We need our own servo motor for the machine-tool and cutting-table builders we already sell drives to. About 20,000 a year. It has to give 4 N m all day at 3,000 rpm (1.2 kW), and 12 N m in short bursts for starts and stops. The axes reverse constantly, so keep rotor inertia to 0.0006 kg m² or less. Our 220 V three-phase drive gives 6 A continuous and 18 A peak, and looks after overload and braking, so no holding brake. It wants 2,500 lines per turn on A, B and Z, plus U, V, W, all differential, and supplies 5 V.

It bolts to a metal machine frame in 40 °C air, with no fan, and gets cutting oil and dust on it, so IP65. The customer's side is fixed: pilot 95 h7, 5 mm high; four 9 mm holes on a 130 mm circle, on the diagonals; shaft 19 h6, tip 55 mm from the mounting face, stepping to 20 mm 2 mm ahead of the pilot; 6 x 6 x 40 key flush with the tip; M6 thread 22 deep. The flange must fit a 125 mm square seat. Keep it within 210 mm behind the mounting face, 180 mm high including connectors and caps, and 7 kg. Existing cables have plugs for 28 mm shell sockets, four pins for power and fifteen for feedback, plugged in from above. Pulleys put 630 N across the shaft at mid-key and couplings push 315 N inward. I want 10,000 hours from the bearings with both at once at full speed.

We have the usual suppliers: machine shops, foundries, forges, press shops, plastics and rubber moulders, extruders, sheet-metal and spring makers, coil winders, heat treaters, platers and painters.

The designer's answer:

## What the torque, speed and pulley ask for

4 N m at 314 rad/s is 1,257 W, without a fan. The 630 N acts 35 mm ahead of the mounting face. With bearing centres 14 and 132 mm behind that face, the front one carries 630 × 167/118 = 892 N and the rear one 262 N. The 12 N m peak passes through every joint from magnet to key, and back from stator to flange.

## Choosing the rotor and the layout

| Choice | Taken | Rejected, and why |
|---|---|---|
| Motor type | Permanent magnets on the rotor | Induction: at a typical 80% efficiency it loses 1,257/0.8 − 1,257 = 314 W, far too much for a closed body this size |
| Rotor size | 56 mm over the magnets, 65 mm stack | 70 mm: equal torque at equal shear, but inertia rises by (70/56)² to 0.0008. 45 mm: the stack grows to 101 mm and the body to 225 mm |
| Winding | 12 teeth, one coil each, 8 poles | Distributed coils span a pole, π × 74/8 = 29 mm, against 12 mm for a tooth coil: longer copper beyond the iron |
| Body | Extruded housing between two cast shields | One casting: 1.5° draft over 126 mm is 3.3 mm a side, to be bored away |
| Feedback | Hollow-shaft optical encoder with its own bearings | Bare disc and reader: their gap would depend on the motor's length tolerances |

Air-gap shear at 4 N m is 4/(2π × 0.028² × 0.065) = 12.5 kPa. Rotor inertia comes to about 0.0005 kg m²; a solid steel cylinder 55 × 65 mm alone gives 0.00046.

## Turns, flux and the drive's limits

Each coil has 30 turns of 0.95 mm wire, and four in series make a phase. We estimate 54 V between lines per 1,000 rpm, 1.06 ohm and 3.35 mH. With hot magnets that gives 4.1 N m at 5 A and 12.1 N m at 15 A. At 3,000 rpm and 15 A the phase needs √((94 + 11)² + 32²) = 110 V, or 190 V between lines, inside 220 V.

The flux through a tooth is 31.2/(4.44 × 66.7 × 120) = 0.88 mWb. Over 8 × 65 mm of tooth that is 1.7 T. The magnets stand in two rows 7.5° apart, half of the 15° cogging period, so the main cogging torques oppose each other. A 0.2 mm glass wrap over them leaves a 0.5 mm air gap.

## Getting heat out without a fan

Copper loss at 5 A is 3 × 25 × 0.53 = 40 W cold, about 55 W at 120 °C. Iron loss at 200 Hz adds about 1.65 kg × 4 W/kg × 4^1.5 = 53 W. The housing's sides, 4 × 0.110 × 0.126 = 0.055 m², shed about 33 W at 60 K over the air. The other 75 W must leave through the flange, so the stator needs metal contact all round.

It is shrunk into the housing with 0.18 mm of interference, 0.15 to 0.21 in a lot. Aluminium outgrows steel by 0.00114 mm/K on 100 mm, so the loosest fit still has 0.05 mm at 110 °C. A dowel in the housing clocks the stator as it drops in.

## The path of 12 N m

| Joint | Load at 12 N m |
|---|---|
| Magnet glue | 12/0.0235/16 = 32 N on 18 × 32.4 mm: 0.055 MPa |
| Core tongue, without help from the press fit | 12/0.0113 = 1,060 N on 1.04 × 65 mm: 15.7 MPa |
| Key, hub side | 12/0.0095 = 1,260 N on 2.5 × 34 mm: 15 MPa |
| Stator in housing | Holds an estimated 200 N m at 110 °C |
| Four front M5 screws | 20 kN clamp × 0.15 × 0.05 m = 150 N m |

The tie screws sit 12.5° off the diagonals, which leaves the diagonals to the mounting bolts.

The pulley bends the shaft by at most 630 × 49 = 30,900 N mm: 46 MPa at 19 mm, or 140 with a notch factor of 3, against about 250 that C45 endures.

## Bearings: one held, one floating

The front 6204 locates the shaft. Its inner ring sits between a shoulder and a circlip; a retainer draws its outer ring into the shield. Leaving out the washers' forward push, which relieves it, its load is 0.56 × 892 + 1.76 × 315 = 1,054 N, so L10 is (13,500/1,054)³ = 2,100 million turns, or 11,700 h.

The rear 6203 slides in its seat, so shaft and housing can grow differently. Two nested wave washers press it forward with 146 N. An O-ring in the seat stops the outer ring creeping round. Both bearings have C3 clearance because their journals are tight and the shaft runs warm.

## Keeping oil out

A two-lip seal runs on the 20 mm shaft at 3.1 m/s. Its track needs 45 HRC, or 55 in dirt; the shaft isn't hardened yet and must be induction-hardened there. O-rings seal both spigots, flat gaskets the cover and pedestal, and bonded washers the four retainer screws. Cast stops set the flat gaskets' squeeze at a fifth, whatever the screw torque.

## Pieces and processes at 20,000 a year

| Piece | Material | Process, and what it asks |
|---|---|---|
| Front and rear shields | A380 | Die casting, then turning: draft, even walls, stock on the seats |
| Encoder cover, pedestal | A380 | Die casting; the cover needs a slide for its socket hole |
| Housing | 6063-T6 | Extrusion, sawn, anodised, bored: constant outside section |
| Stator and rotor sheets | M400-50A, 0.5 mm | Stamping with interlocking pips; a pack's first sheet is pierced instead |
| Retainer | S355 | Blanking, tapping: flat ring |
| Shaft | C45 | Turning, milling, induction hardening (to be added), grinding: reliefs at shoulders |
| End insulators | PBT-GF30 V0 | Injection moulding |
| Liners, wedges, separators, nameplate | PET | Steel-rule die cutting |
| Coils | Enamelled copper | Needle winding: a free lane in each slot |
| Balance rings | 6061-T6 | Turning |
| Gaskets; dust caps | NBR | Die cutting; moulding |

Bought: bearings, seals, magnets, glass banding, encoder with its plug, sockets, key, dowel, circlip, grommet, earth lugs, washers and screws.

## Leads and earth

Three phase leads rise through a grommet into the pedestal, where a loop of slack lets the power socket be lifted. Its earth lead ends on a housing screw. The encoder leads fold inside the cover, so it comes off far enough to pull the plug. No cable crosses to the rotor.

## Building and servicing it

1. Insulate, wind, connect and varnish the stator; drop it into the housing at 170 °C.
2. Press the core packs and balance rings onto the shaft; glue and wrap the magnets; balance.
3. Fit retainer, bearings, circlip and front shield to the rotor, then guide it into the stator with a fixture against the magnets' pull.
4. Fit the rear shield, lip seal, pedestal and power socket.
5. Slide on the encoder until its ears touch the shield, and clamp it to the shaft. Hold the rotor with direct current, turn the encoder in its slots to the U edge, and tighten it.
6. Plug in and close the cover.

The encoder is reached through four cover screws. The shrunk stator is not a service item.

## Verdict against the brief

- **4 N m continuous:** 4.1 N m estimated at 5 A, or 4 N m at 5.1 A after 0.17 N m of iron drag. Winding temperature with 75 W through the flange to be worked out; torque and temperature to be tested.
- **12 N m peak, 220 V, 6/18 A drive:** 12.1 N m at 15 A and 190 V calculated (15.1 A with drag); to be tested.
- **3,000 rpm, 1.2 kW:** the voltage allows it; continuous power to be tested with the heat run.
- **Inertia:** met, core 0.00027 + magnets 0.00018 + rest 0.00005 = about 0.0005 kg m², limit 0.0006.
- **Feedback:** met by the encoder's specification: 2,500 lines, A, B, Z, U, V, W, RS-422, 5 V.
- **IP65:** seal track to be hardened, then to be tested with plugs fitted. The caps only keep dust out before then.
- **Bearing life:** fatigue life met by calculation, 11,700 h of 10,000 with a 6204 rated at 13.5 kN. Grease life when hot isn't shown; work it out, and choose a longer-lived grease if short. A steady 315 N pull outward would add to the preload and cut fatigue life to about 7,000 h.
- **Size:** met: 111.2 mm flange (seat 125), 189 mm behind the face (210), 161.2 mm high with the cap (180).
- **Mass:** met, 6.0 kg of 7.
- **Pilot, holes, shaft end, sockets:** met as specified: 95 h7 × 5; 9 mm on 130; 19 h6 with its tip 55 mm from the face, key 6 × 6 × 40, M6 × 22; 28 mm shells.

Weak spots: PET slot insulation limits the winding to about 130 °C, and there is no temperature sensor, so the drive's overload limit must be set from the heat run. The tightest shrink fit puts about 0.0021 × 70,000 = 147 MPa of mean hoop stress in the housing, more at its grooves, and 6063-T6 can yield from about 170. This stays open: work out the groove stress and thicken the wall there if it yields; sample housings must then prove it. The loosest fit lets go near 150 °C. Coil links and power leads are soldered by hand.

design.py (build123d, millimetres) builds the pieces and their assembly, and ends with product, the parts list, where each made piece names the folder of its shop programs. Its other words: bodies: what moves as one, the first standing still; joins: how the copies of a body hold; joints: a tree, each at 0 in the pose drawn; flexible: thin and springy; cables: drawn only; order: each copy with the way it comes from, and how far; show: about six seconds of the product at work; stands: false if it is held, hung or bolted down; mounted: what a wall, door or bench holds; in_place: wound, tied or threaded where it sits; yearly: how many are made in a year; spec: the ratings, loads, sizes and flows of such a product; drives: what moves each axis; tolerances: datums, sizes and fits that matter, by piece. Part 1 of 3:

FILE: design.py
"""AC servo motor, 110 mm frame: 8 poles, 12 slots, 4 N m at 3,000 rpm, 2,500-line optical encoder.

A station is a distance behind the mounting face. Pieces on the shaft's axis are drawn with z toward
the rear and y up. Pedestal, sockets and caps are drawn upright.
"""

from math import acos, atan2, cos, degrees, hypot, radians, sin, sqrt, tan

from build123d import *


# Fasteners. Thread: pitch, clearance hole. ISO 4762: head, key. ISO 7045: head, height.
THREADS = {3: (0.5, 3.4), 4: (0.7, 4.5), 5: (0.8, 5.5), 6: (1.0, 6.6)}
CAP_HEADS = {3: (5.5, 2.5), 4: (7, 3), 5: (8.5, 4)}
PAN_HEADS = {3: (5.6, 2.4), 4: (8, 3.1)}
TAP_RUN_OUT, SHORT_RUN_OUT = 2.5, 1.6  # pitches of drilled hole under a blind thread, and in a thin wall
DRILL_POINT = 140
LEAD_IN = 0.5
STOCK = 0.5  # on the cast faces that are machined
DRAFT, CORE_DRAFT = 1.5, 2.5
SQUEEZE, STOP_PLAY = 0.2, 0.2  # share of a flat gasket's thickness: cast stops round the screws set it

# Flange: pilot 95 h7 and four holes of 9 on a 130 circle, the 110 mm servo flange
FLANGE, FLANGE_T, FLANGE_R, FLANGE_DRAFT = 111.2, 12, 10, 1
PILOT_D, PILOT_H = 95, 5
MOUNT_CIRCLE, MOUNT_D = 130, 9
TIE_CIRCLE, TIE_ANGLE, TIE_M, TIE_LENGTH = 113, 57.5, 5, 20
TIE_SINK_D, TIE_SINK = 9.5, 5.5
BODY_LENGTH = 189
AXIS_HEIGHT = FLANGE / 2

# Front shield
RECESS_D, HUB_D, HUB_FACE, RECESS_FLOOR = 85, 50, -3.5, -0.5
FACE_RIB, FACE_BOSS_D, FACE_LEDGE, FACE_DRAFT, CREST_R = 4, 11, 1.5, 8, 0.6
RETAINER_CIRCLE, RETAINER_M, RETAINER_SCREW, RETAINER_SINK_D = 66, 4, 25, 7.6
WEB, SHIELD_RIB, SHIELD_BOSS_D = 3.5, 3, 8.5
FLANGE_RIM, FLANGE_LAND_D, MOUNT_BOSS_D = 2.3, 101, 14.5  # the flange is cored out from behind
SEAL_D, SEAL_W, SEAL_AT = 40, 6, -2  # radial shaft seal 20 x 40 x 6 with a second lip, DIN 3760 AS
SEAL_SHOULDER_D, SEAL_GRIP, BEARING_RELIEF_D = 35, 0.2, 41
BONDED_SEAL = (4.1, 7.2, 1)  # under each retainer screw's head: bore, outside, thickness
FRONT_BEARING, FRONT_BEARING_AT = (20, 47, 14, 28.6), 7  # 6204: bore, outside, width, inner ring
REAR_BEARING, REAR_BEARING_AT = (17, 40, 12, 24.4), 126  # 6203
BALL_SHARE, BALL_PLAY, BEARING_EDGE = 0.28, 0.04, 0.3  # a ball's size, as a share of outside less bore
SEAT_PLAY = 0.016  # outer rings slide into their seats, drawn inside H7
BEARING_PROUD = 0.2  # the retainer bears on the outer ring alone
HUB_WALL = 3.5
SPIGOT_H, SPIGOT_WALL, SPIGOT_PLAY = 6, 4, 0.03
CORD, GROOVE_W, GROOVE_DEPTH, GROOVE_AT = 1.5, 2, 1.2, 1.5  # O-ring grooves, ISO 3601
FRONT_O_RING, REAR_O_RING = 95, 97
SEAT_O_RING, SEAT_GROOVE_DEPTH = 39.5, 1.25  # keeps the rear bearing from creeping round in its warm seat
RETAINER_T, RETAINER_D = 5, 78

# Housing
HOUSING, HOUSING_L, BLOCK, BLOCK_R, RELIEF_R = 110, 126, 74, 3, 5
SHELL_D, RIB_T, RIB_FIRST, RIB_PITCH, RIB_COUNT, MID_RIB, RIBS_END = 108, 1.8, 8, 6, 4, 4, 31
SHALLOW_GROOVE, RIB_R = 2, 0.4
FLUTES, FLUTE_PITCH, FLUTE_DEPTH = 9, 1.1, 0.25
STATOR_D, FRONT_BORE, EXTRUDED_BORE = 100, 98, 97
TIE_THREAD, PEDESTAL_THREAD = 17, 5.4
DOWEL_D, DOWEL_L, DOWEL_AT, DOWEL_FIT = 4, 6, 95, 0.02  # driven in flush under the pedestal: the stator's notch slides in along it
SPOT_DEPTH, STOP_SPOT_D, LUG_SPOT_D = 0.1, 7, 9  # spot faces through the anodic film, which earth the pedestal and the lug
LEAD_HOLE_D, LEAD_HOLE_AT, EARTH_AT, EARTH_M, EARTH_SCREW = 14, 121, 103, 4, 6
LABEL, LABEL_AT, LABEL_T = (29, 39), 49, 0.2
REAR_AT = FLANGE_T + HOUSING_L
TOP = AXIS_HEIGHT + HOUSING / 2

# Stator
STACK_AT, SHEET, SHEETS, STATOR_BORE = 40, 0.5, 130, 57.4
SHRINK_FIT = 0.18  # 0.15 to 0.21 in a lot. The housing goes on at 170 C; at 110 C the loosest still holds 200 N m and 4 kN
SLOTS, TOOTH_W, SLOT_OPENING, SLOT_TOP, SLOT_BOTTOM, SLOT_R, SHOULDER_R = 12, 8, 2.8, 30.2, 44, 0.8, 0.3
YOKE_CIRCLE, PEG_HOLE_D, PEG_ANGLES = 93, 3, (30, 150, 270)
INTERLOCK_D, INTERLOCK_H, STATOR_INTERLOCK_COUNT = 2, 0.3, 6  # the die presses each sheet's half-sheared pips into the pits of the one before
STATOR_DIE_BAND = 0.015  # plus or minus, on the outside: the die is of ground carbide
NOTCH_W, NOTCH_DEPTH = DOWEL_D + 0.1, 1.2
LINER_T, LINER_PLAY, WEDGE_T, WEDGE_W, SEPARATOR_T, SEPARATOR_OVER = 0.25, 0.03, 1, 7.45, 0.5, 6.5
END_PLATE_T, END_PLATE_D, END_WALL_T, END_WALL_H, PEG_H = 2.5, 97, 1.6, 9, 3
COPPER_D, WIRE_D, WIRE_PITCH, WIRE_FIRST, TAIL = 0.95, 1.01, 1.1, 32.3, 15.5  # winding wire 0.95, grade 1 enamel, IEC 60317
# 30 turns: places along the tooth. Between two coils they leave a lane wider than the slot's mouth, for a winding needle 2.2 wide
LAYERS = (range(10, -1, -1), range(0, 10), range(9, 2, -1), range(8, 10))
STACK_L = SHEET * SHEETS
STACK_END = STACK_AT + STACK_L
SLOT_ANGLE = 360 / SLOTS
SADDLE_R = TOOTH_W / 2 + LINER_T + 0.05

# Rotor
POLES, CORE_FLATS, CORE_BORE, CORE_FIT, SKEW = 8, 47, 24, 0.03, 7.5
MAGNET_W, MAGNET_T, MAGNET_EDGE, MAGNET_L, PIP_H, PIP_PLAY = 18, 4.5, 2.5, 32.4, 0.8, 0.1
TONGUE_W, TONGUE_H, CORE_SLOT_DEPTH = 4, 1.2, 1.6
ROTOR_INTERLOCK_CIRCLE, ROTOR_INTERLOCK_COUNT = 36, 4
ROTOR_DIE_BAND = 0.008  # plus or minus, on the bore
WRAP_T, BOND_LINE, BALANCE_D, BALANCE_T, BALANCE_FIT = 0.2, 0.02, 54, 5, 0.05
ROTOR_D = CORE_FLATS + 2 * MAGNET_T

# Shaft: end 19 h6 with a parallel key 6 x 6 x 40, DIN 6885 A, and a centre thread M6 x 22
SHAFT_D, SHAFT_OUT, TIP_R, STEP_H = 19, 55, 1, 2
KEY_W, KEY_L, OVER_KEY, KEY_TURN = 6, 40, 21.5, -30
KEYWAY_W = KEY_W - 0.03  # P9: the key is a press fit
END_M, END_THREAD = 6, 22
CENTRE_DEPTH = 2.5  # 60 degree centre for turning and grinding
JOURNAL_FIT = 0.01  # the middle of k6 under the inner rings
COLLAR_D, REAR_NECK_D, STUB_D, STUB_END = 27, 22, 8, 165
STUB_PLAY = 0.01  # the middle of g6 in the encoder's 8 H7 bore
FLAT_L, FLAT_DEPTH, FLAT_R = 5, 0.5, 2.5  # under the encoder's set screws; the second runs out in a radius
CLIP_T, CLIP_GROOVE_D, CLIP_GROOVE_W = 1.2, 19, 1.3  # circlip 20 x 1.2, DIN 471
UNDERCUT_W, UNDERCUT = 2, 0.3  # grinding reliefs

# Rear shield
REAR_T = 5
# Two wave washers lie nested. Their room is 1.85 to 2.6 in a lot, cold or hot, so they preload the bearings with 162 to 84 N
WAVE_OD, WAVE_ID, WAVE_T, WAVE_FREE, WAVE_WASHERS, WAVE_GAP, WAVE_PRELOAD = 39, 31, 0.4, 3, 2, 2, 0.2
WAVE_FITTED = WAVE_GAP - (WAVE_WASHERS - 1) * WAVE_T
REAR_HOLE_D, REAR_BOSS_H, COVER_RING_H, COVER_RING_T, COVER_RING_PLAY = 24, 8, 3.5, 2.5, 0.3
SCREEN_Y, SMALL_THREAD = 43, 8
REAR_FACE = REAR_AT + REAR_T

# Encoder cover
COVER_D, COVER_H, COVER_WALL, COVER_DRAFT = 78, 41, 3, 1
CROWN_D = 64
FIN_D, FIN_T, FIN_H = 96, 2.8, 36
FIN_PITCH, FIN_SIDE_PLACES, FIN_UNDER = 11, (-5, -3, -2, -1, 0, 1, 2, 3, 5), 5
PAD_W, PAD_T = 42, 6
COVER_CIRCLE, COVER_M, COVER_SCREW, COVER_THREAD, EAR_D, EAR_H = 89, 4, 14, 8, 9.5, 8
GASKET_T, GASKET_WEB, COVER_STOP_D = 1.5, 3.2, 8.5
GASKET_GAP = GASKET_T * (1 - SQUEEZE)
COVER_AT = REAR_FACE + GASKET_GAP

# Sockets: 28 mm shell, thread M32 x 1.5, square flange with four holes at 30
SOCKET_FLANGE, SOCKET_FLANGE_T, SOCKET_FLANGE_R, SOCKET_PITCH, SOCKET_D, SOCKET_H, SOCKET_M = 38, 3, 3.5, 30, 32, 22, 3
SOCKET_ROOT_R = 1
SOCKET_BORE, SOCKET_DEPTH, SOCKET_BACK_D, SOCKET_BACK, SOCKET_HOLE_D, CUP_END = 27, 14, 28, 5, 29, 9
POWER_PIN_D, POWER_PIN_PITCH, SIGNAL_PIN_D, SIGNAL_PIN_PITCH, SIGNAL_ROWS = 2.5, 9, 1.5, 4.5, (3, 4, 5, 3)
POWER_AT, SIGNAL_AT, POWER_TOP = 117, 165, 48
POWER_SCREW, SIGNAL_SCREW, SIGNAL_THREAD, SOCKET_STOP_D, LOCK_WASHER_T = 35, 8, 5, 5.6, 0.8
SERRATED_WASHER = (3.2, 4.6, 6, 9)  # DIN 6798 A: bore, root of the teeth, outside, teeth

# Dust caps, each in one piece with its strap and the socket's gasket
CAP_D, CAP_SKIRT, CAP_BRIM_D, CAP_T, CAP_GRIP = 36, 14, 40, 2, 0.8
CAP_DISH_D, CAP_RINGS, CAP_RING_W, CAP_DISH = 22, (26, 32), 1.2, 0.4
TAB_W, TAB_REACH, STRAP_W, STRAP_T, STRAP_REACH = 10, 27, 12, 1.4, 27.5
CAP_BASE, CAP_BASE_T = 40, 2
CAP_BASE_GAP = CAP_BASE_T * (1 - SQUEEZE)

# Pedestal
PEDESTAL_W, PEDESTAL_R, NOSE, NOSE_PANEL_W, NOSE_PANEL = 41, 2, 28.5, 35, 1
PEDESTAL_WALL, PEDESTAL_BOSS_D, PEDESTAL_CORE_D, PEDESTAL_CORE = 3, 9.2, 3.2, 9  # the screw holes are cored from both ends
PEDESTAL_Z, PEDESTAL_FOOT = TOP + GASKET_GAP, GASKET_GAP + SPOT_DEPTH
POWER_Z = FLANGE + POWER_TOP - SOCKET_H
PEDESTAL_H = POWER_Z - CAP_BASE_GAP - PEDESTAL_Z
SIGNAL_Z = FLANGE + CAP_BASE_GAP

# Encoder: a 48 mm hollow-shaft optical unit with bearings of its own. It rides on the stub, and a spring plate keeps it from turning
ENCODER_D, ENCODER_L, ENCODER_PAD_D, ENCODER_PAD_H, ENCODER_RIVET = 48, 22, 6, 1, (2.5, 4, 1)  # rivet: shank, head, height
SLEEVE_D, SLEEVE_L, SLEEVE_BORE_L, SLEEVE_PLAY, HUB_COLLAR_D, HUB_COLLAR_L, HUB_AT = 12, 24, 22, 0.06, 15, 7, 145.5
SET_SCREW, SET_SCREW_L, SET_SCREW_AT, SET_SCREW_ANGLES = 3, 4, 149.5, (0, 90)
PLATE_T, PLATE_H, PLATE_OD, PLATE_ID, PLATE_LEG_AT, PLATE_LEG_W, PLATE_BEND_R = 0.3, 9, 43, 33, 23, 17, 1.2
ENCODER_CIRCLE, ENCODER_M, ENCODER_SCREW, EAR_REACH, ZERO_TRIM = 58, 3, 8, 32.8, 8  # the ears' slots turn it so many degrees each way
ENCODER_WASHER = (3.2, 7, 0.5)  # ISO 7089
HEADER, HEADER_Y, HEADER_PITCH, HEADER_WALL, HEADER_FLOOR, HEADER_SUNK, PLUG_H = (16, 5, 6), -13, 2, 0.5, 1.5, 3.5, 7  # JST PHD, 2 x 7
PLUG_GRIP = 0.04
ENCODER_AT = REAR_FACE + PLATE_H + ENCODER_PAD_H
HEADER_AT = ENCODER_AT + ENCODER_L - HEADER_SUNK

# Grommet and earth lugs
GROMMET_BORE, GROMMET_D, GROMMET_LIP, GROMMET_L, GROMMET_BARB = 11, 18, 1.5, 5.6, 0.6
LUG_D, LUG_T, LUG_REACH, LUG_BARREL_D, LUG_BARREL_L = 8, 0.8, 12, 3.4, 5

UP = (Align.CENTER, Align.CENTER, Align.MIN)
DOWN = (Align.CENTER, Align.CENTER, Align.MAX)


def polar(radius, angle):
    return radius * cos(radians(angle)), radius * sin(radians(angle))


def ring_of(circle, count, first=0):
    return [polar(circle / 2, first + 360 * k / count) for k in range(count)]


def square_of(pitch):
    return [(x * pitch / 2, y * pitch / 2) for x, y in ((1, 1), (-1, 1), (-1, -1), (1, -1))]


def lean(height, angle):
    return abs(height) * tan(radians(angle))


MOUNT_HOLES = ring_of(MOUNT_CIRCLE, 4, 45)
TIE_HOLES = ring_of(TIE_CIRCLE, 4, TIE_ANGLE)
RETAINER_HOLES = ring_of(RETAINER_CIRCLE, 4)
COVER_HOLES = ring_of(COVER_CIRCLE, 4, 45)
ENCODER_HOLES = ring_of(ENCODER_CIRCLE, 2)
SOCKET_HOLES = square_of(SOCKET_PITCH)
PEG_HOLES = [polar(YOKE_CIRCLE / 2, a) for a in PEG_ANGLES]
STATOR_INTERLOCKS = ring_of(YOKE_CIRCLE, STATOR_INTERLOCK_COUNT)
ROTOR_INTERLOCKS = ring_of(ROTOR_INTERLOCK_CIRCLE, ROTOR_INTERLOCK_COUNT, 45)
POWER_PINS = ring_of(POWER_PIN_PITCH * sqrt(2), 4, -45)  # earth, U, V, W
SIGNAL_PINS = [((k - (count - 1) / 2) * SIGNAL_PIN_PITCH, (row - 1.5) * SIGNAL_PIN_PITCH)
               for row, count in enumerate(SIGNAL_ROWS) for k in range(count)]
HEADER_PINS = [((k - 3) * HEADER_PITCH, y * HEADER_PITCH / 2) for k in range(7) for y in (1, -1)]


def half_section(points):
    """A section of (radius, z) points, to be revolved about z."""
    with BuildSketch(Plane.XZ) as section:
        with BuildLine():
            Polyline(*points, close=True)
        make_face()
    return section.sketch


def drafted_pin(d, start, end, draft):
    """A boss or core pin along z, d across at its root."""
    with BuildPart() as pin:
        revolve(half_section([(0, start), (d / 2, start), (d / 2 - lean(end - start, draft), end), (0, end)]), Axis.Z)
    return pin.part


def drafted_rib(inner, outer, thickness, start, inner_end, outer_end):
    """A radial rib along x that stands on z = start and thins toward its sloping crest."""
    height = max(inner_end - start, outer_end - start, key=abs)
    with BuildPart() as rib:
        with BuildSketch(Plane.XZ):
            with BuildLine():
                Polyline((inner, start), (outer, start), (outer, outer_end), (inner, inner_end), close=True)
            make_face()
        extrude(amount=thickness, both=True)
        with BuildSketch(Plane.YZ):
            crest = thickness / 2 - lean(height, DRAFT)
            with BuildLine():
                Polyline((-thickness / 2, start), (thickness / 2, start), (crest, start + height), (-crest, start + height), close=True)
            make_face()
        extrude(amount=outer, mode=Mode.INTERSECT)
    return rib.part


def tapped_hole(d, depth, run_out=TAP_RUN_OUT):
    """A blind thread going down from z = 0, with its drilled run-out."""
    pitch = THREADS[d][0]
    core, drilled = (d - pitch) / 2, depth + run_out * pitch
    point = drilled + core / tan(radians(DRILL_POINT / 2))
    with BuildPart() as hole:
        revolve(half_section([(0, 0), (d / 2, 0), (d / 2, -depth), (core, -depth), (core, -drilled), (0, -point)]), Axis.Z)
    return hole.part


def flat_washer(bore, outside, thickness):
    with BuildPart() as washer:
        Cylinder(outside / 2, thickness, align=UP)
        Hole(bore / 2)
    return washer.part


def spigot_profile(bore, seat, way):
    """A shield's spigot from its seat face to its end, with O-ring groove and lead-in."""
    r = (bore - SPIGOT_PLAY) / 2
    floor = bore / 2 - GROOVE_DEPTH
    steps = [(r, 0), (r, GROOVE_AT), (floor, GROOVE_AT), (floor, GROOVE_AT + GROOVE_W), (r, GROOVE_AT + GROOVE_W),
             (r, SPIGOT_H - LEAD_IN), (r - LEAD_IN, SPIGOT_H)]
    return [(radius, seat + way * z) for radius, z in steps]


# ---------------------------------------------------------------- front shield

FRONT_SEAT_R = (FRONT_BEARING[1] + SEAT_PLAY) / 2
RETAINER_AT = FRONT_BEARING_AT + FRONT_BEARING[2]
FRONT_HUB_END = RETAINER_AT - BEARING_PROUD
SEAL_FLOOR = SEAL_AT + SEAL_W
PILOT_PROFILE = [(PILOT_D / 2 - LEAD_IN, -PILOT_H), (PILOT_D / 2, -PILOT_H + LEAD_IN), (PILOT_D / 2, 0)]
SEAL_BORE_PROFILE = [(SEAL_D / 2 + LEAD_IN, HUB_FACE), (SEAL_D / 2, HUB_FACE + LEAD_IN), (SEAL_D / 2, SEAL_FLOOR), (SEAL_SHOULDER_D / 2, SEAL_FLOOR)]
FRONT_SEAT_PROFILE = [(FRONT_SEAT_R + LEAD_IN, FRONT_HUB_END), (FRONT_SEAT_R, FRONT_HUB_END - LEAD_IN), (FRONT_SEAT_R, FRONT_BEARING_AT),
                      (BEARING_RELIEF_D / 2, FRONT_BEARING_AT), (BEARING_RELIEF_D / 2, FRONT_BEARING_AT - 1), (SEAL_SHOULDER_D / 2, FRONT_BEARING_AT - 1)]
FRONT_PARTING = FLANGE_T + STOCK
FRONT_WEB_BACK = RECESS_FLOOR + WEB
FRONT_SHUT_OFF = SEAL_FLOOR + 1


def face_pockets():
    """The eight pockets between the hub, ribs and screw bosses of the flange's recess."""
    with BuildPart() as pockets:
        with BuildSketch(Plane.XY.offset(HUB_FACE)) as outline:
            Circle(RECESS_D / 2 - FACE_LEDGE)
            Circle(HUB_D / 2, mode=Mode.SUBTRACT)
            with PolarLocations(RETAINER_CIRCLE / 2, 8):
                Rectangle(HUB_D / 2, FACE_RIB, mode=Mode.SUBTRACT)
            with Locations(*RETAINER_HOLES):
                Circle(FACE_BOSS_D / 2, mode=Mode.SUBTRACT)
            fillet(outline.vertices(), 1.2)
        extrude(amount=RECESS_FLOOR - HUB_FACE, taper=FACE_DRAFT)
        fillet(pockets.edges().group_by(Axis.Z)[-1], 0.6)
    return pockets.part


def flange_pockets():
    """A pocket along each side of the flange's back, from a tie screw's boss to a mounting bolt's."""
    start, end = MOUNT_BOSS_D / 2 - TIE_HOLES[0][0], MOUNT_HOLES[0][1] - MOUNT_BOSS_D / 2
    with BuildSketch() as pocket:
        with Locations((0, start)):
            Rectangle(FLANGE / 2 - FLANGE_RIM, end - start, align=(Align.MIN, Align.MIN))
        Rectangle((MOUNT_CIRCLE - MOUNT_BOSS_D) / 2, TIE_SINK_D + 1.5, rotation=45, align=(Align.MIN, Align.CENTER))
        Circle(FLANGE_LAND_D / 2, mode=Mode.SUBTRACT)
        fillet([v for v in pocket.vertices() if abs(v.Y) > 0.01], 1.5)
    with BuildPart() as pockets:
        with BuildSketch(Plane.XY.offset(FRONT_PARTING)):
            with PolarLocations(0, 4):
                add(pocket.sketch)
        extrude(amount=WEB - FRONT_PARTING, taper=CORE_DRAFT)
        fillet(pockets.edges().group_by(Axis.Z)[0], 0.6)
    return pockets.part


def front_shield_casting():
    pilot, spigot, hub = PILOT_D / 2 + STOCK, FRONT_BORE / 2 + STOCK, FRONT_SEAT_R + HUB_WALL
    front, spigot_end, hub_end = -PILOT_H - STOCK, FLANGE_T + SPIGOT_H + STOCK, FRONT_HUB_END + STOCK
    rim = FRONT_BORE / 2 - SPIGOT_WALL
    with BuildPart() as casting:
        with BuildSketch(Plane.XY.offset(FRONT_PARTING)):
            RectangleRounded(FLANGE, FLANGE, FLANGE_R)
        extrude(amount=-FLANGE_T - 2 * STOCK, taper=FLANGE_DRAFT)
        chamfer(casting.edges().group_by(Axis.Z)[0], 2 * STOCK)
        revolve(half_section([(0, front), (pilot, front), (pilot + lean(PILOT_H, DRAFT), 0), (spigot + lean(SPIGOT_H, DRAFT), FRONT_PARTING - 1),
                              (spigot, spigot_end), (0, spigot_end)]), Axis.Z)
        # Recess in front
        revolve(half_section([(0, front), (RECESS_D / 2 + 0.1, front), (RECESS_D / 2 - 0.2, HUB_FACE), (0, HUB_FACE)]), Axis.Z, mode=Mode.SUBTRACT)
        add(face_pockets(), mode=Mode.SUBTRACT)
        ribs = max(casting.faces().filter_by_position(Axis.Z, HUB_FACE - 0.01, HUB_FACE + 0.01), key=lambda face: face.area)
        fillet([edge for pocket in ribs.inner_wires() for edge in pocket.edges()], CREST_R)
        add(flange_pockets(), mode=Mode.SUBTRACT)
        # Hollow back with bearing hub, screw bosses and ribs
        add(drafted_pin(2 * rim, spigot_end, FRONT_WEB_BACK, CORE_DRAFT), mode=Mode.SUBTRACT)
        add(drafted_pin(2 * (hub + lean(hub_end - FRONT_WEB_BACK, DRAFT)), FRONT_WEB_BACK, hub_end, DRAFT))
        fillet(casting.edges().filter_by(GeomType.CIRCLE).filter_by_position(Axis.Z, FRONT_WEB_BACK - 0.01, FRONT_WEB_BACK + 0.01), 1)
        with Locations(*RETAINER_HOLES):
            add(drafted_pin(SHIELD_BOSS_D, FRONT_WEB_BACK, FRONT_HUB_END - 1, DRAFT))
        with PolarLocations(0, 8):
            add(drafted_rib(hub - 1, rim + 1, SHIELD_RIB, FRONT_WEB_BACK, FRONT_HUB_END - 3, FLANGE_T + 1))
        # Cored holes
        seal, seat, neck = SEAL_D / 2 - STOCK / 2, FRONT_SEAT_R - STOCK / 2, SEAL_SHOULDER_D / 2 - STOCK
        revolve(half_section([(0, HUB_FACE), (seal, HUB_FACE), (seal - lean(SEAL_FLOOR - HUB_FACE, CORE_DRAFT), SEAL_FLOOR - STOCK),
                              (neck + 0.1, SEAL_FLOOR - STOCK), (neck, FRONT_SHUT_OFF), (neck + 0.2, FRONT_BEARING_AT + STOCK),
                              (seat - lean(FRONT_BEARING[2], CORE_DRAFT), FRONT_BEARING_AT + STOCK), (seat, hub_end), (0, hub_end)]), Axis.Z, mode=Mode.SUBTRACT)
        with Locations(*MOUNT_HOLES):
            add(drafted_pin(MOUNT_D - STOCK, -STOCK, FRONT_PARTING, CORE_DRAFT), mode=Mode.SUBTRACT)
        with Locations(*TIE_HOLES):
            add(drafted_pin(TIE_SINK_D - STOCK, -STOCK, TIE_SINK - STOCK, 2 * CORE_DRAFT), mode=Mode.SUBTRACT)
            add(drafted_pin(THREADS[TIE_M][1] - STOCK / 2, TIE_SINK - STOCK, FRONT_PARTING, CORE_DRAFT), mode=Mode.SUBTRACT)
        with Locations(*RETAINER_HOLES):
            add(drafted_pin(RETAINER_SINK_D - STOCK, HUB_FACE, -STOCK, 3 * CORE_DRAFT), mode=Mode.SUBTRACT)
            add(drafted_pin(THREADS[RETAINER_M][1] - STOCK / 2, FRONT_HUB_END - 1, FRONT_BEARING_AT, CORE_DRAFT), mode=Mode.SUBTRACT)
    return casting.part


def make_front_shield():
    far, spigot = FLANGE, spigot_profile(FRONT_BORE, FLANGE_T, 1)
    with BuildPart() as shield:
        add(front_shield_casting())
        revolve(half_section([(0, -PILOT_H), *PILOT_PROFILE, (far, 0), (far, -far), (0, -far)]), Axis.Z, mode=Mode.SUBTRACT)
        spigot_in = FRONT_BORE / 2 - SPIGOT_WALL - 1
        revolve(half_section([(far, FLANGE_T), *spigot, (spigot_in, spigot[-1][1]), (spigot_in, far), (far, far)]), Axis.Z, mode=Mode.SUBTRACT)
        revolve(half_section([(0, HUB_FACE), *SEAL_BORE_PROFILE, *reversed(FRONT_SEAT_PROFILE), (spigot_in, FRONT_HUB_END), (spigot_in, far), (0, far)]),
                Axis.Z, mode=Mode.SUBTRACT)
        with Locations(*MOUNT_HOLES):
            Hole(MOUNT_D / 2)
        with Locations(*TIE_HOLES):
            Hole(THREADS[TIE_M][1] / 2)
            Cylinder(TIE_SINK_D / 2, TIE_SINK, align=UP, mode=Mode.SUBTRACT)
        with Locations(*[(x, y, BONDED_SEAL[2]) for x, y in RETAINER_HOLES]):
            Hole(THREADS[RETAINER_M][1] / 2)
            Cylinder(RETAINER_SINK_D / 2, PILOT_H + BONDED_SEAL[2], align=DOWN, mode=Mode.SUBTRACT)
    return shield.part


def make_retainer():
    with BuildPart() as retainer:
        Cylinder(RETAINER_D / 2, RETAINER_T, align=UP)
        Hole(BEARING_RELIEF_D / 2)
        with Locations(*RETAINER_HOLES):
            Hole(RETAINER_M / 2)
    return retainer.part


# ---------------------------------------------------------------- housing

RIB_EDGES = [MID_RIB / 2, *[RIB_FIRST + k * RIB_PITCH + side * RIB_T / 2 for k in range(RIB_COUNT) for side in (-1, 1)], RIBS_END]
GROOVES = list(zip(RIB_EDGES[::2], RIB_EDGES[1::2]))
SHOULDER = STACK_AT - FLANGE_T
HOUSING_BORE_PROFILE = [(STATOR_D / 2 + LEAD_IN, HOUSING_L), (STATOR_D / 2, HOUSING_L - 2 * LEAD_IN), (STATOR_D / 2, SHOULDER),
                        (FRONT_BORE / 2, SHOULDER), (FRONT_BORE / 2, 2 * LEAD_IN), (FRONT_BORE / 2 + LEAD_IN, 0)]


def turned(points, angle):
    c, s = cos(radians(angle)), sin(radians(angle))
    return [(x * c - y * s, x * s + y * c, *rest) for x, y, *rest in points]


def rounded_outline(corners):
    """A sketch through corners (x, y, radius)."""
    edges, ends = [], []
    for k, (x, y, r) in enumerate(corners):
        at = Vector(x, y)
        back, on = [(Vector(*corners[i % len(corners)][:2]) - at).normalized() for i in (k - 1, k + 1)]
        half = acos(back.dot(on)) / 2
        ends.append((at + back * (r / tan(half)), at + on * (r / tan(half))))
        if r:
            edges.append(Edge.make_three_point_arc(ends[-1][0], at + (back + on).normalized() * (r / sin(half) - r), ends[-1][1]))
    edges += [Edge.make_line(ends[k - 1][1], ends[k][0]) for k in range(len(ends))]
    with BuildSketch() as outline:
        make_face(edges)
    return outline.sketch


def housing_corners():
    """The corners (x, y, radius) of the extruded section, whose reliefs clear the mounting bolts."""
    half, block = HOUSING / 2, BLOCK / 2
    flutes = [(block + RELIEF_R + 0.3 + (k + step) * FLUTE_PITCH, block - depth, 0)
              for k in range(FLUTES) for step, depth in ((0, 0), (0.35, FLUTE_DEPTH), (0.7, 0))]
    corners = []
    for side in (0, 90, 180, 270):
        row = [(x, -y, r) for x, y, r in flutes] + [(half, -block, BLOCK_R)]
        for low, high in [(-b, -a) for a, b in reversed(GROOVES)] + GROOVES:
            if side == 90 and max(abs(low), abs(high)) < PEDESTAL_W / 2:
                continue  # the flat strip for nameplate and pedestal
            beside_tie_hole = low == -RIBS_END
            floor = [(half - SHALLOW_GROOVE if beside_tie_hole else sqrt((SHELL_D / 2) ** 2 - y ** 2), y, RIB_R) for y in (low, high)]
            row += [(half, low, RIB_R), *floor, (half, high, RIB_R)]
        corners += turned(row + [(half, block, BLOCK_R), *reversed(flutes), (block, block, RELIEF_R)], side)
    return corners


def make_housing():
    top = Plane((0, HOUSING / 2, -FLANGE_T), x_dir=(1, 0, 0), z_dir=(0, 1, 0))
    with BuildPart() as housing:
        extrude(rounded_outline(housing_corners()), HOUSING_L, dir=(0, 0, 1))
        revolve(half_section([(0, HOUSING_L), *HOUSING_BORE_PROFILE, (0, 0)]), Axis.Z, mode=Mode.SUBTRACT)
        with Locations(*TIE_HOLES):
            Hole((TIE_M - THREADS[TIE_M][0]) / 2)
        with Locations(*[(x, y, z) for x, y in TIE_HOLES for z in (0, HOUSING_L - TIE_THREAD)]):
            Cylinder(TIE_M / 2, TIE_THREAD, align=UP, mode=Mode.SUBTRACT)
        # Under the pedestal: lead hole, earth thread, dowel hole, and blind threads that keep the motor tight
        with BuildSketch(top):
            with Locations((0, -LEAD_HOLE_AT)):
                Circle(LEAD_HOLE_D / 2)
            with Locations((0, -EARTH_AT)):
                Circle(EARTH_M / 2)
            with Locations((0, -DOWEL_AT)):
                Circle((DOWEL_D - DOWEL_FIT) / 2)
        extrude(amount=-HOUSING / 4, mode=Mode.SUBTRACT)
        with Locations(*[top * Pos(x, y - POWER_AT) for x, y in SOCKET_HOLES]):
            add(tapped_hole(SOCKET_M, PEDESTAL_THREAD, SHORT_RUN_OUT), mode=Mode.SUBTRACT)
            Cylinder(STOP_SPOT_D / 2, SPOT_DEPTH, align=DOWN, mode=Mode.SUBTRACT)
        with Locations(top * Pos(0, -EARTH_AT)):
            Cylinder(LUG_SPOT_D / 2, SPOT_DEPTH, align=DOWN, mode=Mode.SUBTRACT)
    return housing.part


def make_dowel():
    with BuildPart() as dowel:
        Cylinder(DOWEL_D / 2, DOWEL_L, align=UP)
        chamfer(dowel.edges().filter_by(GeomType.CIRCLE), DOWEL_D / 10)
    return dowel.part


def make_nameplate():
    with BuildPart() as plate:
        with BuildSketch():
            RectangleRounded(*LABEL, 1)
        extrude(amount=LABEL_T)
    return plate.part


# ---------------------------------------------------------------- stator

LINER_L = STACK_L + 2 * END_PLATE_T  # its overhang is the creepage path from winding to iron
COIL_TIP = STACK_L + TAIL
NOTCH_FLOOR = STATOR_D / 2 - NOTCH_DEPTH
WEDGE_AT = SLOT_TOP + LINER_PLAY


def slot_half_width(y, inset=0):
    """From the middle of the slot on +y to its flank."""
    return y * tan(radians(SLOT_ANGLE / 2)) - (TOOTH_W / 2 + inset) / cos(radians(SLOT_ANGLE / 2))


def slot_corners(opening=SLOT_OPENING):
    """The slot on +y, its mouth run out into the bore."""
    half = [(opening / 2, STATOR_BORE / 2 - 2, 0), (opening / 2, SLOT_TOP, 0),
            (slot_half_width(SLOT_TOP), SLOT_TOP, SHOULDER_R), (slot_half_width(SLOT_BOTTOM), SLOT_BOTTOM, SLOT_R)]
    return half + [(-x, y, r) for x, y, r in reversed(half)]


def lamination(outline, interlocks, first):
    """A sheet with pips below and pits above. The first of a pack is pierced there, so that it doesn't hold on to the pack before."""
    with BuildPart() as sheet:
        extrude(outline, SHEET)
        if first:
            with Locations(*interlocks):
                Hole(INTERLOCK_D / 2)
        else:
            with Locations(*interlocks):
                Cylinder(INTERLOCK_D / 2, INTERLOCK_H, align=DOWN)
            with Locations(*[(x, y, SHEET) for x, y in interlocks]):
                Cylinder(INTERLOCK_D / 2, INTERLOCK_H, align=DOWN, mode=Mode.SUBTRACT)
    return sheet.part


def stator_outline():
    with BuildSketch() as outline:
        Circle((STATOR_D + SHRINK_FIT) / 2)
        Circle(STATOR_BORE / 2, mode=Mode.SUBTRACT)
        with PolarLocations(0, SLOTS, SLOT_ANGLE / 2):
            add(rounded_outline(slot_corners()), mode=Mode.SUBTRACT)
        with Locations(*PEG_HOLES):
            Circle(PEG_HOLE_D / 2, mode=Mode.SUBTRACT)
        with Locations((0, NOTCH_FLOOR)):
            Rectangle(NOTCH_W, 2 * NOTCH_DEPTH, align=(Align.CENTER, Align.MIN), mode=Mode.SUBTRACT)
    return outline.sketch


def make_stator_lamination():
    return lamination(stator_outline(), STATOR_INTERLOCKS, first=False)


def make_stator_end_lamination():
    return lamination(stator_outline(), STATOR_INTERLOCKS, first=True)


def make_end_insulator():
    """Lies on the stack's end: a hollow saddle on each tooth, between an inner and an outer cheek."""
    inner, outer = STATOR_BORE / 2 + 0.7 + END_WALL_T / 2, SLOT_BOTTOM + END_WALL_T / 2
    with BuildPart() as tooth:
        with BuildSketch(Plane.XY.offset(END_PLATE_T)):
            with Locations((0, inner), (0, outer)):
                Rectangle(TOOTH_W - 0.1, END_WALL_T)
        extrude(amount=END_WALL_H, taper=1)
        with BuildSketch(Plane.XZ.offset(-inner)):
            with BuildLine():
                ThreePointArc((-TOOTH_W / 2 + 0.1, END_PLATE_T), (0, END_PLATE_T + SADDLE_R - 0.5), (TOOTH_W / 2 - 0.1, END_PLATE_T))
                Line((-TOOTH_W / 2 + 0.1, END_PLATE_T), (TOOTH_W / 2 - 0.1, END_PLATE_T))
            make_face()
        extrude(amount=outer - inner, dir=(0, 1, 0))
    with BuildPart() as hollow:
        with BuildSketch():
            with Locations((0, (inner + outer) / 2)):
                Rectangle(TOOTH_W - 2 * END_WALL_T, outer - inner - END_WALL_T)
        extrude(amount=SADDLE_R - 0.6, taper=3)
        fillet(hollow.edges().filter_by(Axis.Y).group_by(Axis.Z)[-1], 2)
    with BuildPart() as insulator:
        with BuildSketch():
            Circle(END_PLATE_D / 2)
            Circle(STATOR_BORE / 2 + 0.3, mode=Mode.SUBTRACT)
            with PolarLocations(0, SLOTS, SLOT_ANGLE / 2):
                add(rounded_outline(slot_corners(SLOT_OPENING + 0.6)), mode=Mode.SUBTRACT)
        extrude(amount=END_PLATE_T)
        with PolarLocations(0, SLOTS):
            add(tooth.part)
            add(hollow.part, mode=Mode.SUBTRACT)
        with Locations(*PEG_HOLES):
            add(drafted_pin(PEG_HOLE_D - 0.2, 0, -PEG_H, 3))
    return insulator.part


def liner_corners(inset):
    """The edges and folds of the slot liner, at that distance from the slot's wall."""
    top, bottom = SLOT_TOP + SHOULDER_R + inset * sin(radians(SLOT_ANGLE / 2)), SLOT_BOTTOM - inset
    half = [(slot_half_width(top, inset), top, 0), (slot_half_width(bottom, inset), bottom, SLOT_R - inset)]
    return half + [(-x, y, r) for x, y, r in reversed(half)]


def make_slot_liner():
    with BuildPart() as liner:
        extrude(rounded_outline(liner_corners(LINER_PLAY) + liner_corners(LINER_PLAY + LINER_T)[::-1]), LINER_L, dir=(0, 0, 1))
    return liner.part


def make_slot_wedge():
    with BuildPart() as wedge:
        with BuildSketch():
            RectangleRounded(WEDGE_W, LINER_L, 1)
        extrude(amount=WEDGE_T)
    return wedge.part


def make_phase_separator():
    """Stands in the middle of a slot, from wedge to liner, between the coils of two phases."""
    with BuildPart() as separator:
        with BuildSketch():
            RectangleRounded(STACK_L + 2 * SEPARATOR_OVER, SLOT_BOTTOM - LINER_PLAY - LINER_T - WEDGE_AT - WEDGE_T, 1, align=(Align.CENTER, Align.MIN))
        extrude(amount=SEPARATOR_T)
    return separator.part


def coil_legs():
    """The straight runs of a coil's wire round the tooth on +y, in the order of winding: (x, y, z of the bend at its end)."""
    turns = [(layer, place) for layer, places in enumerate(LAYERS) for place in places]
    legs = []
    for k, (layer, place) in enumerate(turns):
        x, y = SADDLE_R + WIRE_D / 2 + layer * WIRE_PITCH, WIRE_FIRST + place * WIRE_PITCH
        following = turns[min(k + 1, len(turns) - 1)][0]
        legs += [(x, y, 0.5 - END_PLATE_T), (-x, y, STACK_L + END_PLATE_T - 0.5 + WIRE_PITCH * (layer / 2 + following))]
    return legs


def make_coil():
    """30 turns of enamelled wire in four layers, with the crossovers and both tails at the rear."""
    legs = coil_legs()
    with BuildPart() as coil:
        with BuildLine() as wire:
            at = Vector(*legs[0][:2], COIL_TIP)
            for (x, y, z), (next_x, next_y, _) in zip(legs, legs[1:]):
                Line(at, (x, y, z))
                at = Vector(next_x, next_y, z)
                TangentArc((x, y, z), at, tangent=(0, 0, 1 if z > 0 else -1))
            Line(at, (*legs[-1][:2], COIL_TIP))
        with BuildSketch(Plane((*legs[0][:2], COIL_TIP))):
            Circle(WIRE_D / 2)
        sweep(path=wire.wire(), clean=False)
    return coil.part


# ---------------------------------------------------------------- rotor

CORE_SEAT_AT, CORE_SEAT_END = STACK_AT - BALANCE_T, STACK_END + BALANCE_T
REAR_JOURNAL_END = REAR_BEARING_AT + REAR_BEARING[2] + 1
FRONT_JOURNAL_D, REAR_JOURNAL_D = FRONT_BEARING[0] + JOURNAL_FIT, REAR_BEARING[0] + JOURNAL_FIT
CORE_SEAT_D, STUB_SEAT_D, STEP_AT = CORE_BORE + CORE_FIT, STUB_D - STUB_PLAY, -PILOT_H - STEP_H
BALANCE_BORE = CORE_SEAT_D - BALANCE_FIT
KEY_AT, KEY_FLOOR = KEY_L / 2 - SHAFT_OUT, OVER_KEY - SHAFT_D / 2 - KEY_W
KEYWAY_FROM, KEYWAY_TO = -SHAFT_OUT - KEY_W / 2, KEY_AT + (KEY_L - KEY_W) / 2  # the centres of its ends: it runs out at the tip
CORE_SLOT_FROM, CORE_SLOT_TO = STACK_AT - 1, REAR_BEARING_AT  # it runs out through the neck, and guides each pack to its press fit
FLAT_AT = STUB_SEAT_D / 2 - FLAT_DEPTH
# The diameters of the shaft from tip to stub: (d, station of its rear end)
SHAFT_STEPS = [(SHAFT_D, STEP_AT), (FRONT_JOURNAL_D, RETAINER_AT), (COLLAR_D, CORE_SEAT_AT), (CORE_SEAT_D, CORE_SEAT_END),
               (REAR_NECK_D, REAR_BEARING_AT), (REAR_JOURNAL_D, REAR_JOURNAL_END), (STUB_SEAT_D, STUB_END)]
# The circlip's groove and the grinding reliefs: (d at the floor, from, to)
SHAFT_GROOVES = [(CLIP_GROOVE_D, FRONT_BEARING_AT - CLIP_GROOVE_W, FRONT_BEARING_AT),
                 (FRONT_BEARING[0] - 2 * UNDERCUT, RETAINER_AT - UNDERCUT_W, RETAINER_AT),
                 (CORE_BORE - 2 * UNDERCUT, CORE_SEAT_AT, CORE_SEAT_AT + CLIP_GROOVE_W),
                 (REAR_BEARING[0] - 2 * UNDERCUT, REAR_BEARING_AT, REAR_BEARING_AT + UNDERCUT_W)]


def shaft_profile(steps):
    """(radius, station) from tip to stub, with a lead-in on each step."""
    points = [(steps[0][0] / 2, -SHAFT_OUT)]
    for (d, end), (following, _) in zip(steps, steps[1:] + [(0, 0)]):
        if following > d:
            points += [(d / 2, end), (following / 2 - LEAD_IN, end), (following / 2, end + LEAD_IN)]
        else:
            points += [(d / 2, end - LEAD_IN), (d / 2 - LEAD_IN, end), (following / 2, end)]
    return [p for k, p in enumerate(points) if k == 0 or hypot(p[0] - points[k - 1][0], p[1] - points[k - 1][1]) > 0.02]


def make_shaft():
    with BuildPart() as shaft:
        revolve(half_section([(0, -SHAFT_OUT), *shaft_profile(SHAFT_STEPS)]), Axis.Z)
        fillet(shaft.edges().filter_by(GeomType.CIRCLE).sort_by(Axis.Z)[0], TIP_R)
        for floor, start, end in SHAFT_GROOVES:
            revolve(half_section([(floor / 2, start), (COLLAR_D, start), (COLLAR_D, end), (floor / 2, end)]), Axis.Z, mode=Mode.SUBTRACT)
        with BuildSketch(Plane.YZ.offset(KEY_FLOOR)):
            with Locations((0, (KEYWAY_FROM + KEYWAY_TO) / 2)):
                SlotCenterToCenter(KEYWAY_TO - KEYWAY_FROM, KEYWAY_W, rotation=90)
        extrude(amount=KEY_W, mode=Mode.SUBTRACT)
        # The slot that clocks the laminations
        with BuildSketch(Plane.YZ.offset(CORE_BORE / 2 - CORE_SLOT_DEPTH)):
            with Locations((0, (CORE_SLOT_FROM + CORE_SLOT_TO) / 2)):
                SlotCenterToCenter(CORE_SLOT_TO - CORE_SLOT_FROM, TONGUE_W, rotation=90)
        extrude(amount=KEY_W, mode=Mode.SUBTRACT)
        # The flats that clock the encoder to the rotor's poles
        with BuildSketch(Plane.YZ.offset(FLAT_AT)):
            with Locations((0, SET_SCREW_AT)):
                Rectangle(STUB_D, FLAT_L)
        extrude(amount=FLAT_DEPTH, mode=Mode.SUBTRACT)
        with BuildSketch(Plane.YZ):
            with Locations((FLAT_AT + FLAT_R, SET_SCREW_AT)):
                SlotCenterToCenter(FLAT_L, 2 * FLAT_R, rotation=90)
        extrude(amount=STUB_D, both=True, mode=Mode.SUBTRACT)
        with Locations(Plane((0, 0, -SHAFT_OUT), z_dir=(0, 0, -1))):
            add(tapped_hole(END_M, END_THREAD), mode=Mode.SUBTRACT)
            Cone(END_M / 2, END_M / 2 + LEAD_IN, LEAD_IN, align=DOWN, mode=Mode.SUBTRACT)
        with Locations((0, 0, STUB_END)):
            Cone(0, lean(CENTRE_DEPTH, 30), CENTRE_DEPTH, align=DOWN, mode=Mode.SUBTRACT)
    return shaft.part


def make_key():
    with BuildPart() as key:
        with BuildSketch():
            SlotOverall(KEY_L, KEY_W)
        extrude(amount=KEY_W)
        chamfer(key.edges().group_by(Axis.Z)[-1], 0.3)
    return key.part


def rotor_corners():
    """Eight flats for the magnets, with a locating pip between each two, half the skew off the tongue."""
    flat, edge = CORE_FLATS / 2, MAGNET_W / 2 + PIP_PLAY
    seat = [(flat + PIP_H, -edge), (flat, -edge), (flat, edge), (flat + PIP_H, edge)]
    return [p for k in range(POLES) for p in turned(seat, SKEW / 2 + 360 * k / POLES)]


def rotor_bore():
    with BuildSketch() as bore:
        Circle(CORE_BORE / 2)
        with Locations((CORE_BORE / 2, 0)):
            Rectangle(2 * TONGUE_H, TONGUE_W - 0.1, mode=Mode.SUBTRACT)
    return bore.sketch


def rotor_outline():
    with BuildSketch() as outline:
        Polygon(*rotor_corners(), align=None)
        add(rotor_bore(), mode=Mode.SUBTRACT)
    return outline.sketch


def make_rotor_lamination():
    """The core is two like packs. The rear one is turned over, which offsets its row of magnets against cogging."""
    return lamination(rotor_outline(), ROTOR_INTERLOCKS, first=False)


def make_rotor_end_lamination():
    return lamination(rotor_outline(), ROTOR_INTERLOCKS, first=True)


def make_magnet():
    half = MAGNET_W / 2
    with BuildPart() as magnet:
        with BuildSketch():
            with BuildLine():
                Polyline((MAGNET_EDGE, half), (0, half), (0, -half), (MAGNET_EDGE, -half))
                ThreePointArc((MAGNET_EDGE, -half), (MAGNET_T, 0), (MAGNET_EDGE, half))
            make_face()
        extrude(amount=MAGNET_L, dir=(0, 0, 1))
    return magnet.part


def make_rotor_wrap():
    with BuildPart() as wrap:
        Cylinder(ROTOR_D / 2 + WRAP_T, STACK_L, align=UP)
        Hole(ROTOR_D / 2 + BOND_LINE)
    return wrap.part


def plain_ring(bore, outside, width, edge):
    with BuildPart() as ring:
        Cylinder(outside / 2, width, align=UP)
        Hole(bore / 2)
        chamfer(ring.edges().filter_by(GeomType.CIRCLE), edge)
    return ring.part


def make_balance_ring():
    return plain_ring(BALANCE_BORE, BALANCE_D, BALANCE_T, LEAD_IN)


def ball_track(bearing, play=0):
    """The room that the balls sweep."""
    bore, outside, width, _ = bearing
    with BuildPart() as track:
        with Locations((0, 0, width / 2)):
            Torus((bore + outside) / 4, BALL_SHARE * (outside - bore) / 2 + play)
    return track.part


def make_inner_ring(bearing):
    with BuildPart() as ring:
        add(plain_ring(bearing[0], bearing[3], bearing[2], BEARING_EDGE))
        add(ball_track(bearing, BALL_PLAY), mode=Mode.SUBTRACT)
    return ring.part


def make_outer_ring(bearing):
    with BuildPart() as ring:  # ring, balls, cage and seals are one solid
        add(plain_ring(bearing[3] + 0.5, bearing[1], bearing[2], BEARING_EDGE))
        add(ball_track(bearing))
    return ring.part


def make_circlip():
    r = CLIP_GROOVE_D / 2
    with BuildPart() as clip:
        with BuildSketch():
            with Locations((0, -0.6)):
                Circle(r + 2)
            with Locations((-2.6, r + 1.7), (2.6, r + 1.7)):
                Circle(2)
                Circle(1, mode=Mode.SUBTRACT)
            Circle(r, mode=Mode.SUBTRACT)
            Rectangle(1.6, 2 * r, align=(Align.CENTER, Align.MIN), mode=Mode.SUBTRACT)
        extrude(amount=CLIP_T)
    return clip.part


def make_wave_washer():
    """Three waves, drawn a little higher than its room, so that it presses."""
    rise = (WAVE_FITTED + WAVE_PRELOAD - WAVE_T) / 2
    with BuildPart() as washer:
        for first in (0, 180):
            rims = [Edge.make_spline([(*polar(d / 2, a), rise * (1 + cos(radians(3 * a)))) for a in range(first, first + 181, 5)])
                    for d in (WAVE_ID, WAVE_OD)]
            extrude(Face.make_surface_from_curves(*rims), WAVE_T, dir=(0, 0, 1))
    return washer.part


def make_lip_seal():
    """Its sprung lip faces the oil and water outside, and the room behind it, up to the second lip, is filled with grease.

    Both lips are drawn into the shaft, and the rubber case into the bore.
    """
    lip, case, web = FRONT_BEARING[0] / 2 - SEAL_GRIP, (SEAL_D + SEAL_GRIP) / 2, SEAL_W - 1.8
    with BuildPart() as seal:
        revolve(half_section([(case - 2, 0), (case, 0), (case, SEAL_W - LEAD_IN), (case - LEAD_IN, SEAL_W), (lip + 0.1, SEAL_W),
                              (lip + 0.1, SEAL_W - 0.4), (lip + 1.3, web + 0.3), (lip + 1.3, web - 0.5), (lip, 1.8), (lip + 1, 0.8),
                              (lip + 2.6, 0.8), (lip + 2.6, web), (case - 2, web)]), Axis.Z)
        with Locations((0, 0, 2.2)):  # the garter spring is one solid with the rubber
            Torus(lip + 2.9, 0.8)
    return seal.part


def make_o_ring(bore):
    with BuildPart() as ring:
        Torus((bore + CORD) / 2, CORD / 2)
    return ring.part


# ---------------------------------------------------------------- rear shield

REAR_SEAT_R = (REAR_BEARING[1] + SEAT_PLAY) / 2
REAR_HUB_END = REAR_BEARING_AT - REAR_AT - LEAD_IN
REAR_SEAT_FLOOR = REAR_BEARING_AT + REAR_BEARING[2] + WAVE_GAP - REAR_AT
REAR_SEAT_PROFILE = [(REAR_SEAT_R + LEAD_IN, REAR_HUB_END), (REAR_SEAT_R, REAR_HUB_END + LEAD_IN), (REAR_SEAT_R, REAR_SEAT_FLOOR),
                     (REAR_HOLE_D / 2, REAR_SEAT_FLOOR), (REAR_HOLE_D / 2, REAR_T)]
SEAT_GROOVE_AT = REAR_BEARING_AT + REAR_BEARING[2] / 2 - REAR_AT

REAR_WEB = REAR_T - WEB
COVER_RING_R = COVER_D / 2 - COVER_WALL - COVER_RING_PLAY
SCREEN_HOLE = (0, SCREEN_Y)


def rear_shield_casting():
    spigot, hub, rim = STATOR_D / 2 + STOCK, REAR_SEAT_R + HUB_WALL, STATOR_D / 2 - SPIGOT_WALL
    spigot_end, hub_end = -SPIGOT_H - STOCK, REAR_HUB_END - STOCK
    with BuildPart() as casting:
        with BuildSketch(Plane.XY.offset(-STOCK)) as plate:
            RectangleRounded(HOUSING, BLOCK, BLOCK_R)
            RectangleRounded(BLOCK, HOUSING, BLOCK_R)
            fillet([v for v in plate.vertices() if abs(abs(v.X) - abs(v.Y)) < 0.01], RELIEF_R)
        extrude(amount=REAR_T + STOCK, taper=2)
        fillet(casting.edges().group_by(Axis.Z)[-1], 0.8)
        # Spigot, bearing hub, bosses and ribs
        add(drafted_pin(2 * (spigot + lean(SPIGOT_H, DRAFT)), -STOCK, spigot_end, DRAFT))
        add(drafted_pin(2 * rim, spigot_end, REAR_WEB, CORE_DRAFT), mode=Mode.SUBTRACT)
        add(drafted_pin(2 * (hub + lean(REAR_WEB - hub_end, DRAFT)), REAR_WEB, hub_end, DRAFT))
        fillet(casting.edges().filter_by(GeomType.CIRCLE).filter_by_position(Axis.Z, REAR_WEB - 0.01, REAR_WEB + 0.01), 1)
        with Locations(*COVER_HOLES):
            add(drafted_pin(SHIELD_BOSS_D - 0.5, REAR_WEB, -REAR_BOSS_H, DRAFT))
        with Locations(*ENCODER_HOLES, SCREEN_HOLE):
            add(drafted_pin(SHIELD_BOSS_D - 1, REAR_WEB, REAR_T - SMALL_THREAD, DRAFT))
        with PolarLocations(0, 4, 45):
            add(drafted_rib(hub - 1, COVER_CIRCLE / 2, SHIELD_RIB, REAR_WEB, hub_end + 2, spigot_end + 2))
        with PolarLocations(0, 2):
            add(drafted_rib(hub - 1, ENCODER_CIRCLE / 2, SHIELD_RIB + 2, REAR_WEB, REAR_T - SMALL_THREAD + 0.5, REAR_T - SMALL_THREAD + 0.5))
        # The stops that the cover is screwed down on, and the ring that centres it
        with Locations(*COVER_HOLES):
            add(drafted_pin(COVER_STOP_D, REAR_T, REAR_T + GASKET_GAP, CORE_DRAFT))
        inner, crest = COVER_RING_R - COVER_RING_T, REAR_T + COVER_RING_H
        revolve(half_section([(inner, REAR_T), (COVER_RING_R, REAR_T), (COVER_RING_R - LEAD_IN, crest), (inner + 0.3, crest)]), Axis.Z)
        seat, hole = REAR_SEAT_R - STOCK / 2, REAR_HOLE_D / 2 - STOCK
        revolve(half_section([(0, hub_end), (seat, hub_end), (seat - lean(REAR_BEARING[2], CORE_DRAFT), REAR_SEAT_FLOOR - STOCK),
                              (hole + 0.1, REAR_SEAT_FLOOR - STOCK), (hole - 0.2, REAR_T), (0, REAR_T)]), Axis.Z, mode=Mode.SUBTRACT)
    return casting.part


def make_rear_shield():
    far, spigot = FLANGE, spigot_profile(STATOR_D, 0, -1)
    land = spigot[-1][0] - 0.6
    with BuildPart() as shield:
        add(rear_shield_casting())
        revolve(half_section([(far, 0), *spigot, (land, -SPIGOT_H - STOCK - 0.1), (land, -far), (far, -far)]), Axis.Z, mode=Mode.SUBTRACT)
        revolve(half_section([(0, -far), (land, -far), (land, REAR_HUB_END), *REAR_SEAT_PROFILE, (0, REAR_T)]), Axis.Z, mode=Mode.SUBTRACT)
        with Locations((0, 0, SEAT_GROOVE_AT)):
            Cylinder(REAR_BEARING[1] / 2 + SEAT_GROOVE_DEPTH, GROOVE_W, mode=Mode.SUBTRACT)
        with Locations(*TIE_HOLES):
            Hole(THREADS[TIE_M][1] / 2)
        with Locations(*[(x, y, REAR_T + GASKET_GAP) for x, y in COVER_HOLES]):
            add(tapped_hole(COVER_M, COVER_THREAD), mode=Mode.SUBTRACT)
        with Locations(*ENCODER_HOLES):
            Hole(ENCODER_M / 2)
        with Locations(SCREEN_HOLE):
            Hole(EARTH_M / 2)
    return shield.part


# ---------------------------------------------------------------- encoder cover

COVER_L = BODY_LENGTH - COVER_AT
PAD_TOP = FLANGE / 2
FIN_SIDE = FIN_PITCH * max(FIN_SIDE_PLACES)
FIN_ANGLES = ([side + k * FIN_PITCH for side in (0, 180) for k in FIN_SIDE_PLACES]
              + [180 + FIN_SIDE + (180 - 2 * FIN_SIDE) * (k + 1) / (FIN_UNDER + 1) for k in range(FIN_UNDER)])
SIGNAL_ALONG = SIGNAL_AT - COVER_AT
PAD = Plane((0, PAD_TOP, SIGNAL_ALONG), x_dir=(1, 0, 0), z_dir=(0, 1, 0))


def on_circle(vertices, radius):
    """The corners on a circle, without the point where the circle itself begins."""
    return [v for v in vertices if abs(hypot(v.X, v.Y) - radius) < 0.01 and abs(v.Y) > 0.01]


def cover_room():
    """The mouth of the cover: the round room and the way up to the socket."""
    with BuildSketch() as room:
        Circle(COVER_D / 2 - COVER_WALL)
        RectangleRounded(PAD_W - 2 * COVER_WALL, PAD_TOP - PAD_T + STOCK, 2, align=(Align.CENTER, Align.MIN))
        fillet(on_circle(room.vertices(), COVER_D / 2 - COVER_WALL), 4)
    return room.sketch


def cover_side_core():
    """The hole for the socket's back."""
    with BuildPart() as core:
        with Locations(PAD):
            add(drafted_pin(SOCKET_HOLE_D + 1, 2, -PAD_T - 1, 4))
    return core.part


def cover_hollow():
    with BuildPart() as hollow:
        with BuildSketch(Plane.XY.offset(-STOCK)):
            add(cover_room())
        extrude(amount=COVER_H - COVER_WALL + STOCK, taper=DRAFT)
        fillet(hollow.edges().group_by(Axis.Z)[-1], 0.8)
        add(drafted_pin(CROWN_D - 2 * COVER_WALL, COVER_H - COVER_WALL, COVER_L - COVER_WALL, 5))
        fillet(hollow.edges().group_by(Axis.Z)[-1], 0.8)
        with Locations(*COVER_HOLES):
            add(drafted_pin(THREADS[COVER_M][1] + 0.7, -STOCK, EAR_H, 3))
    return hollow.part
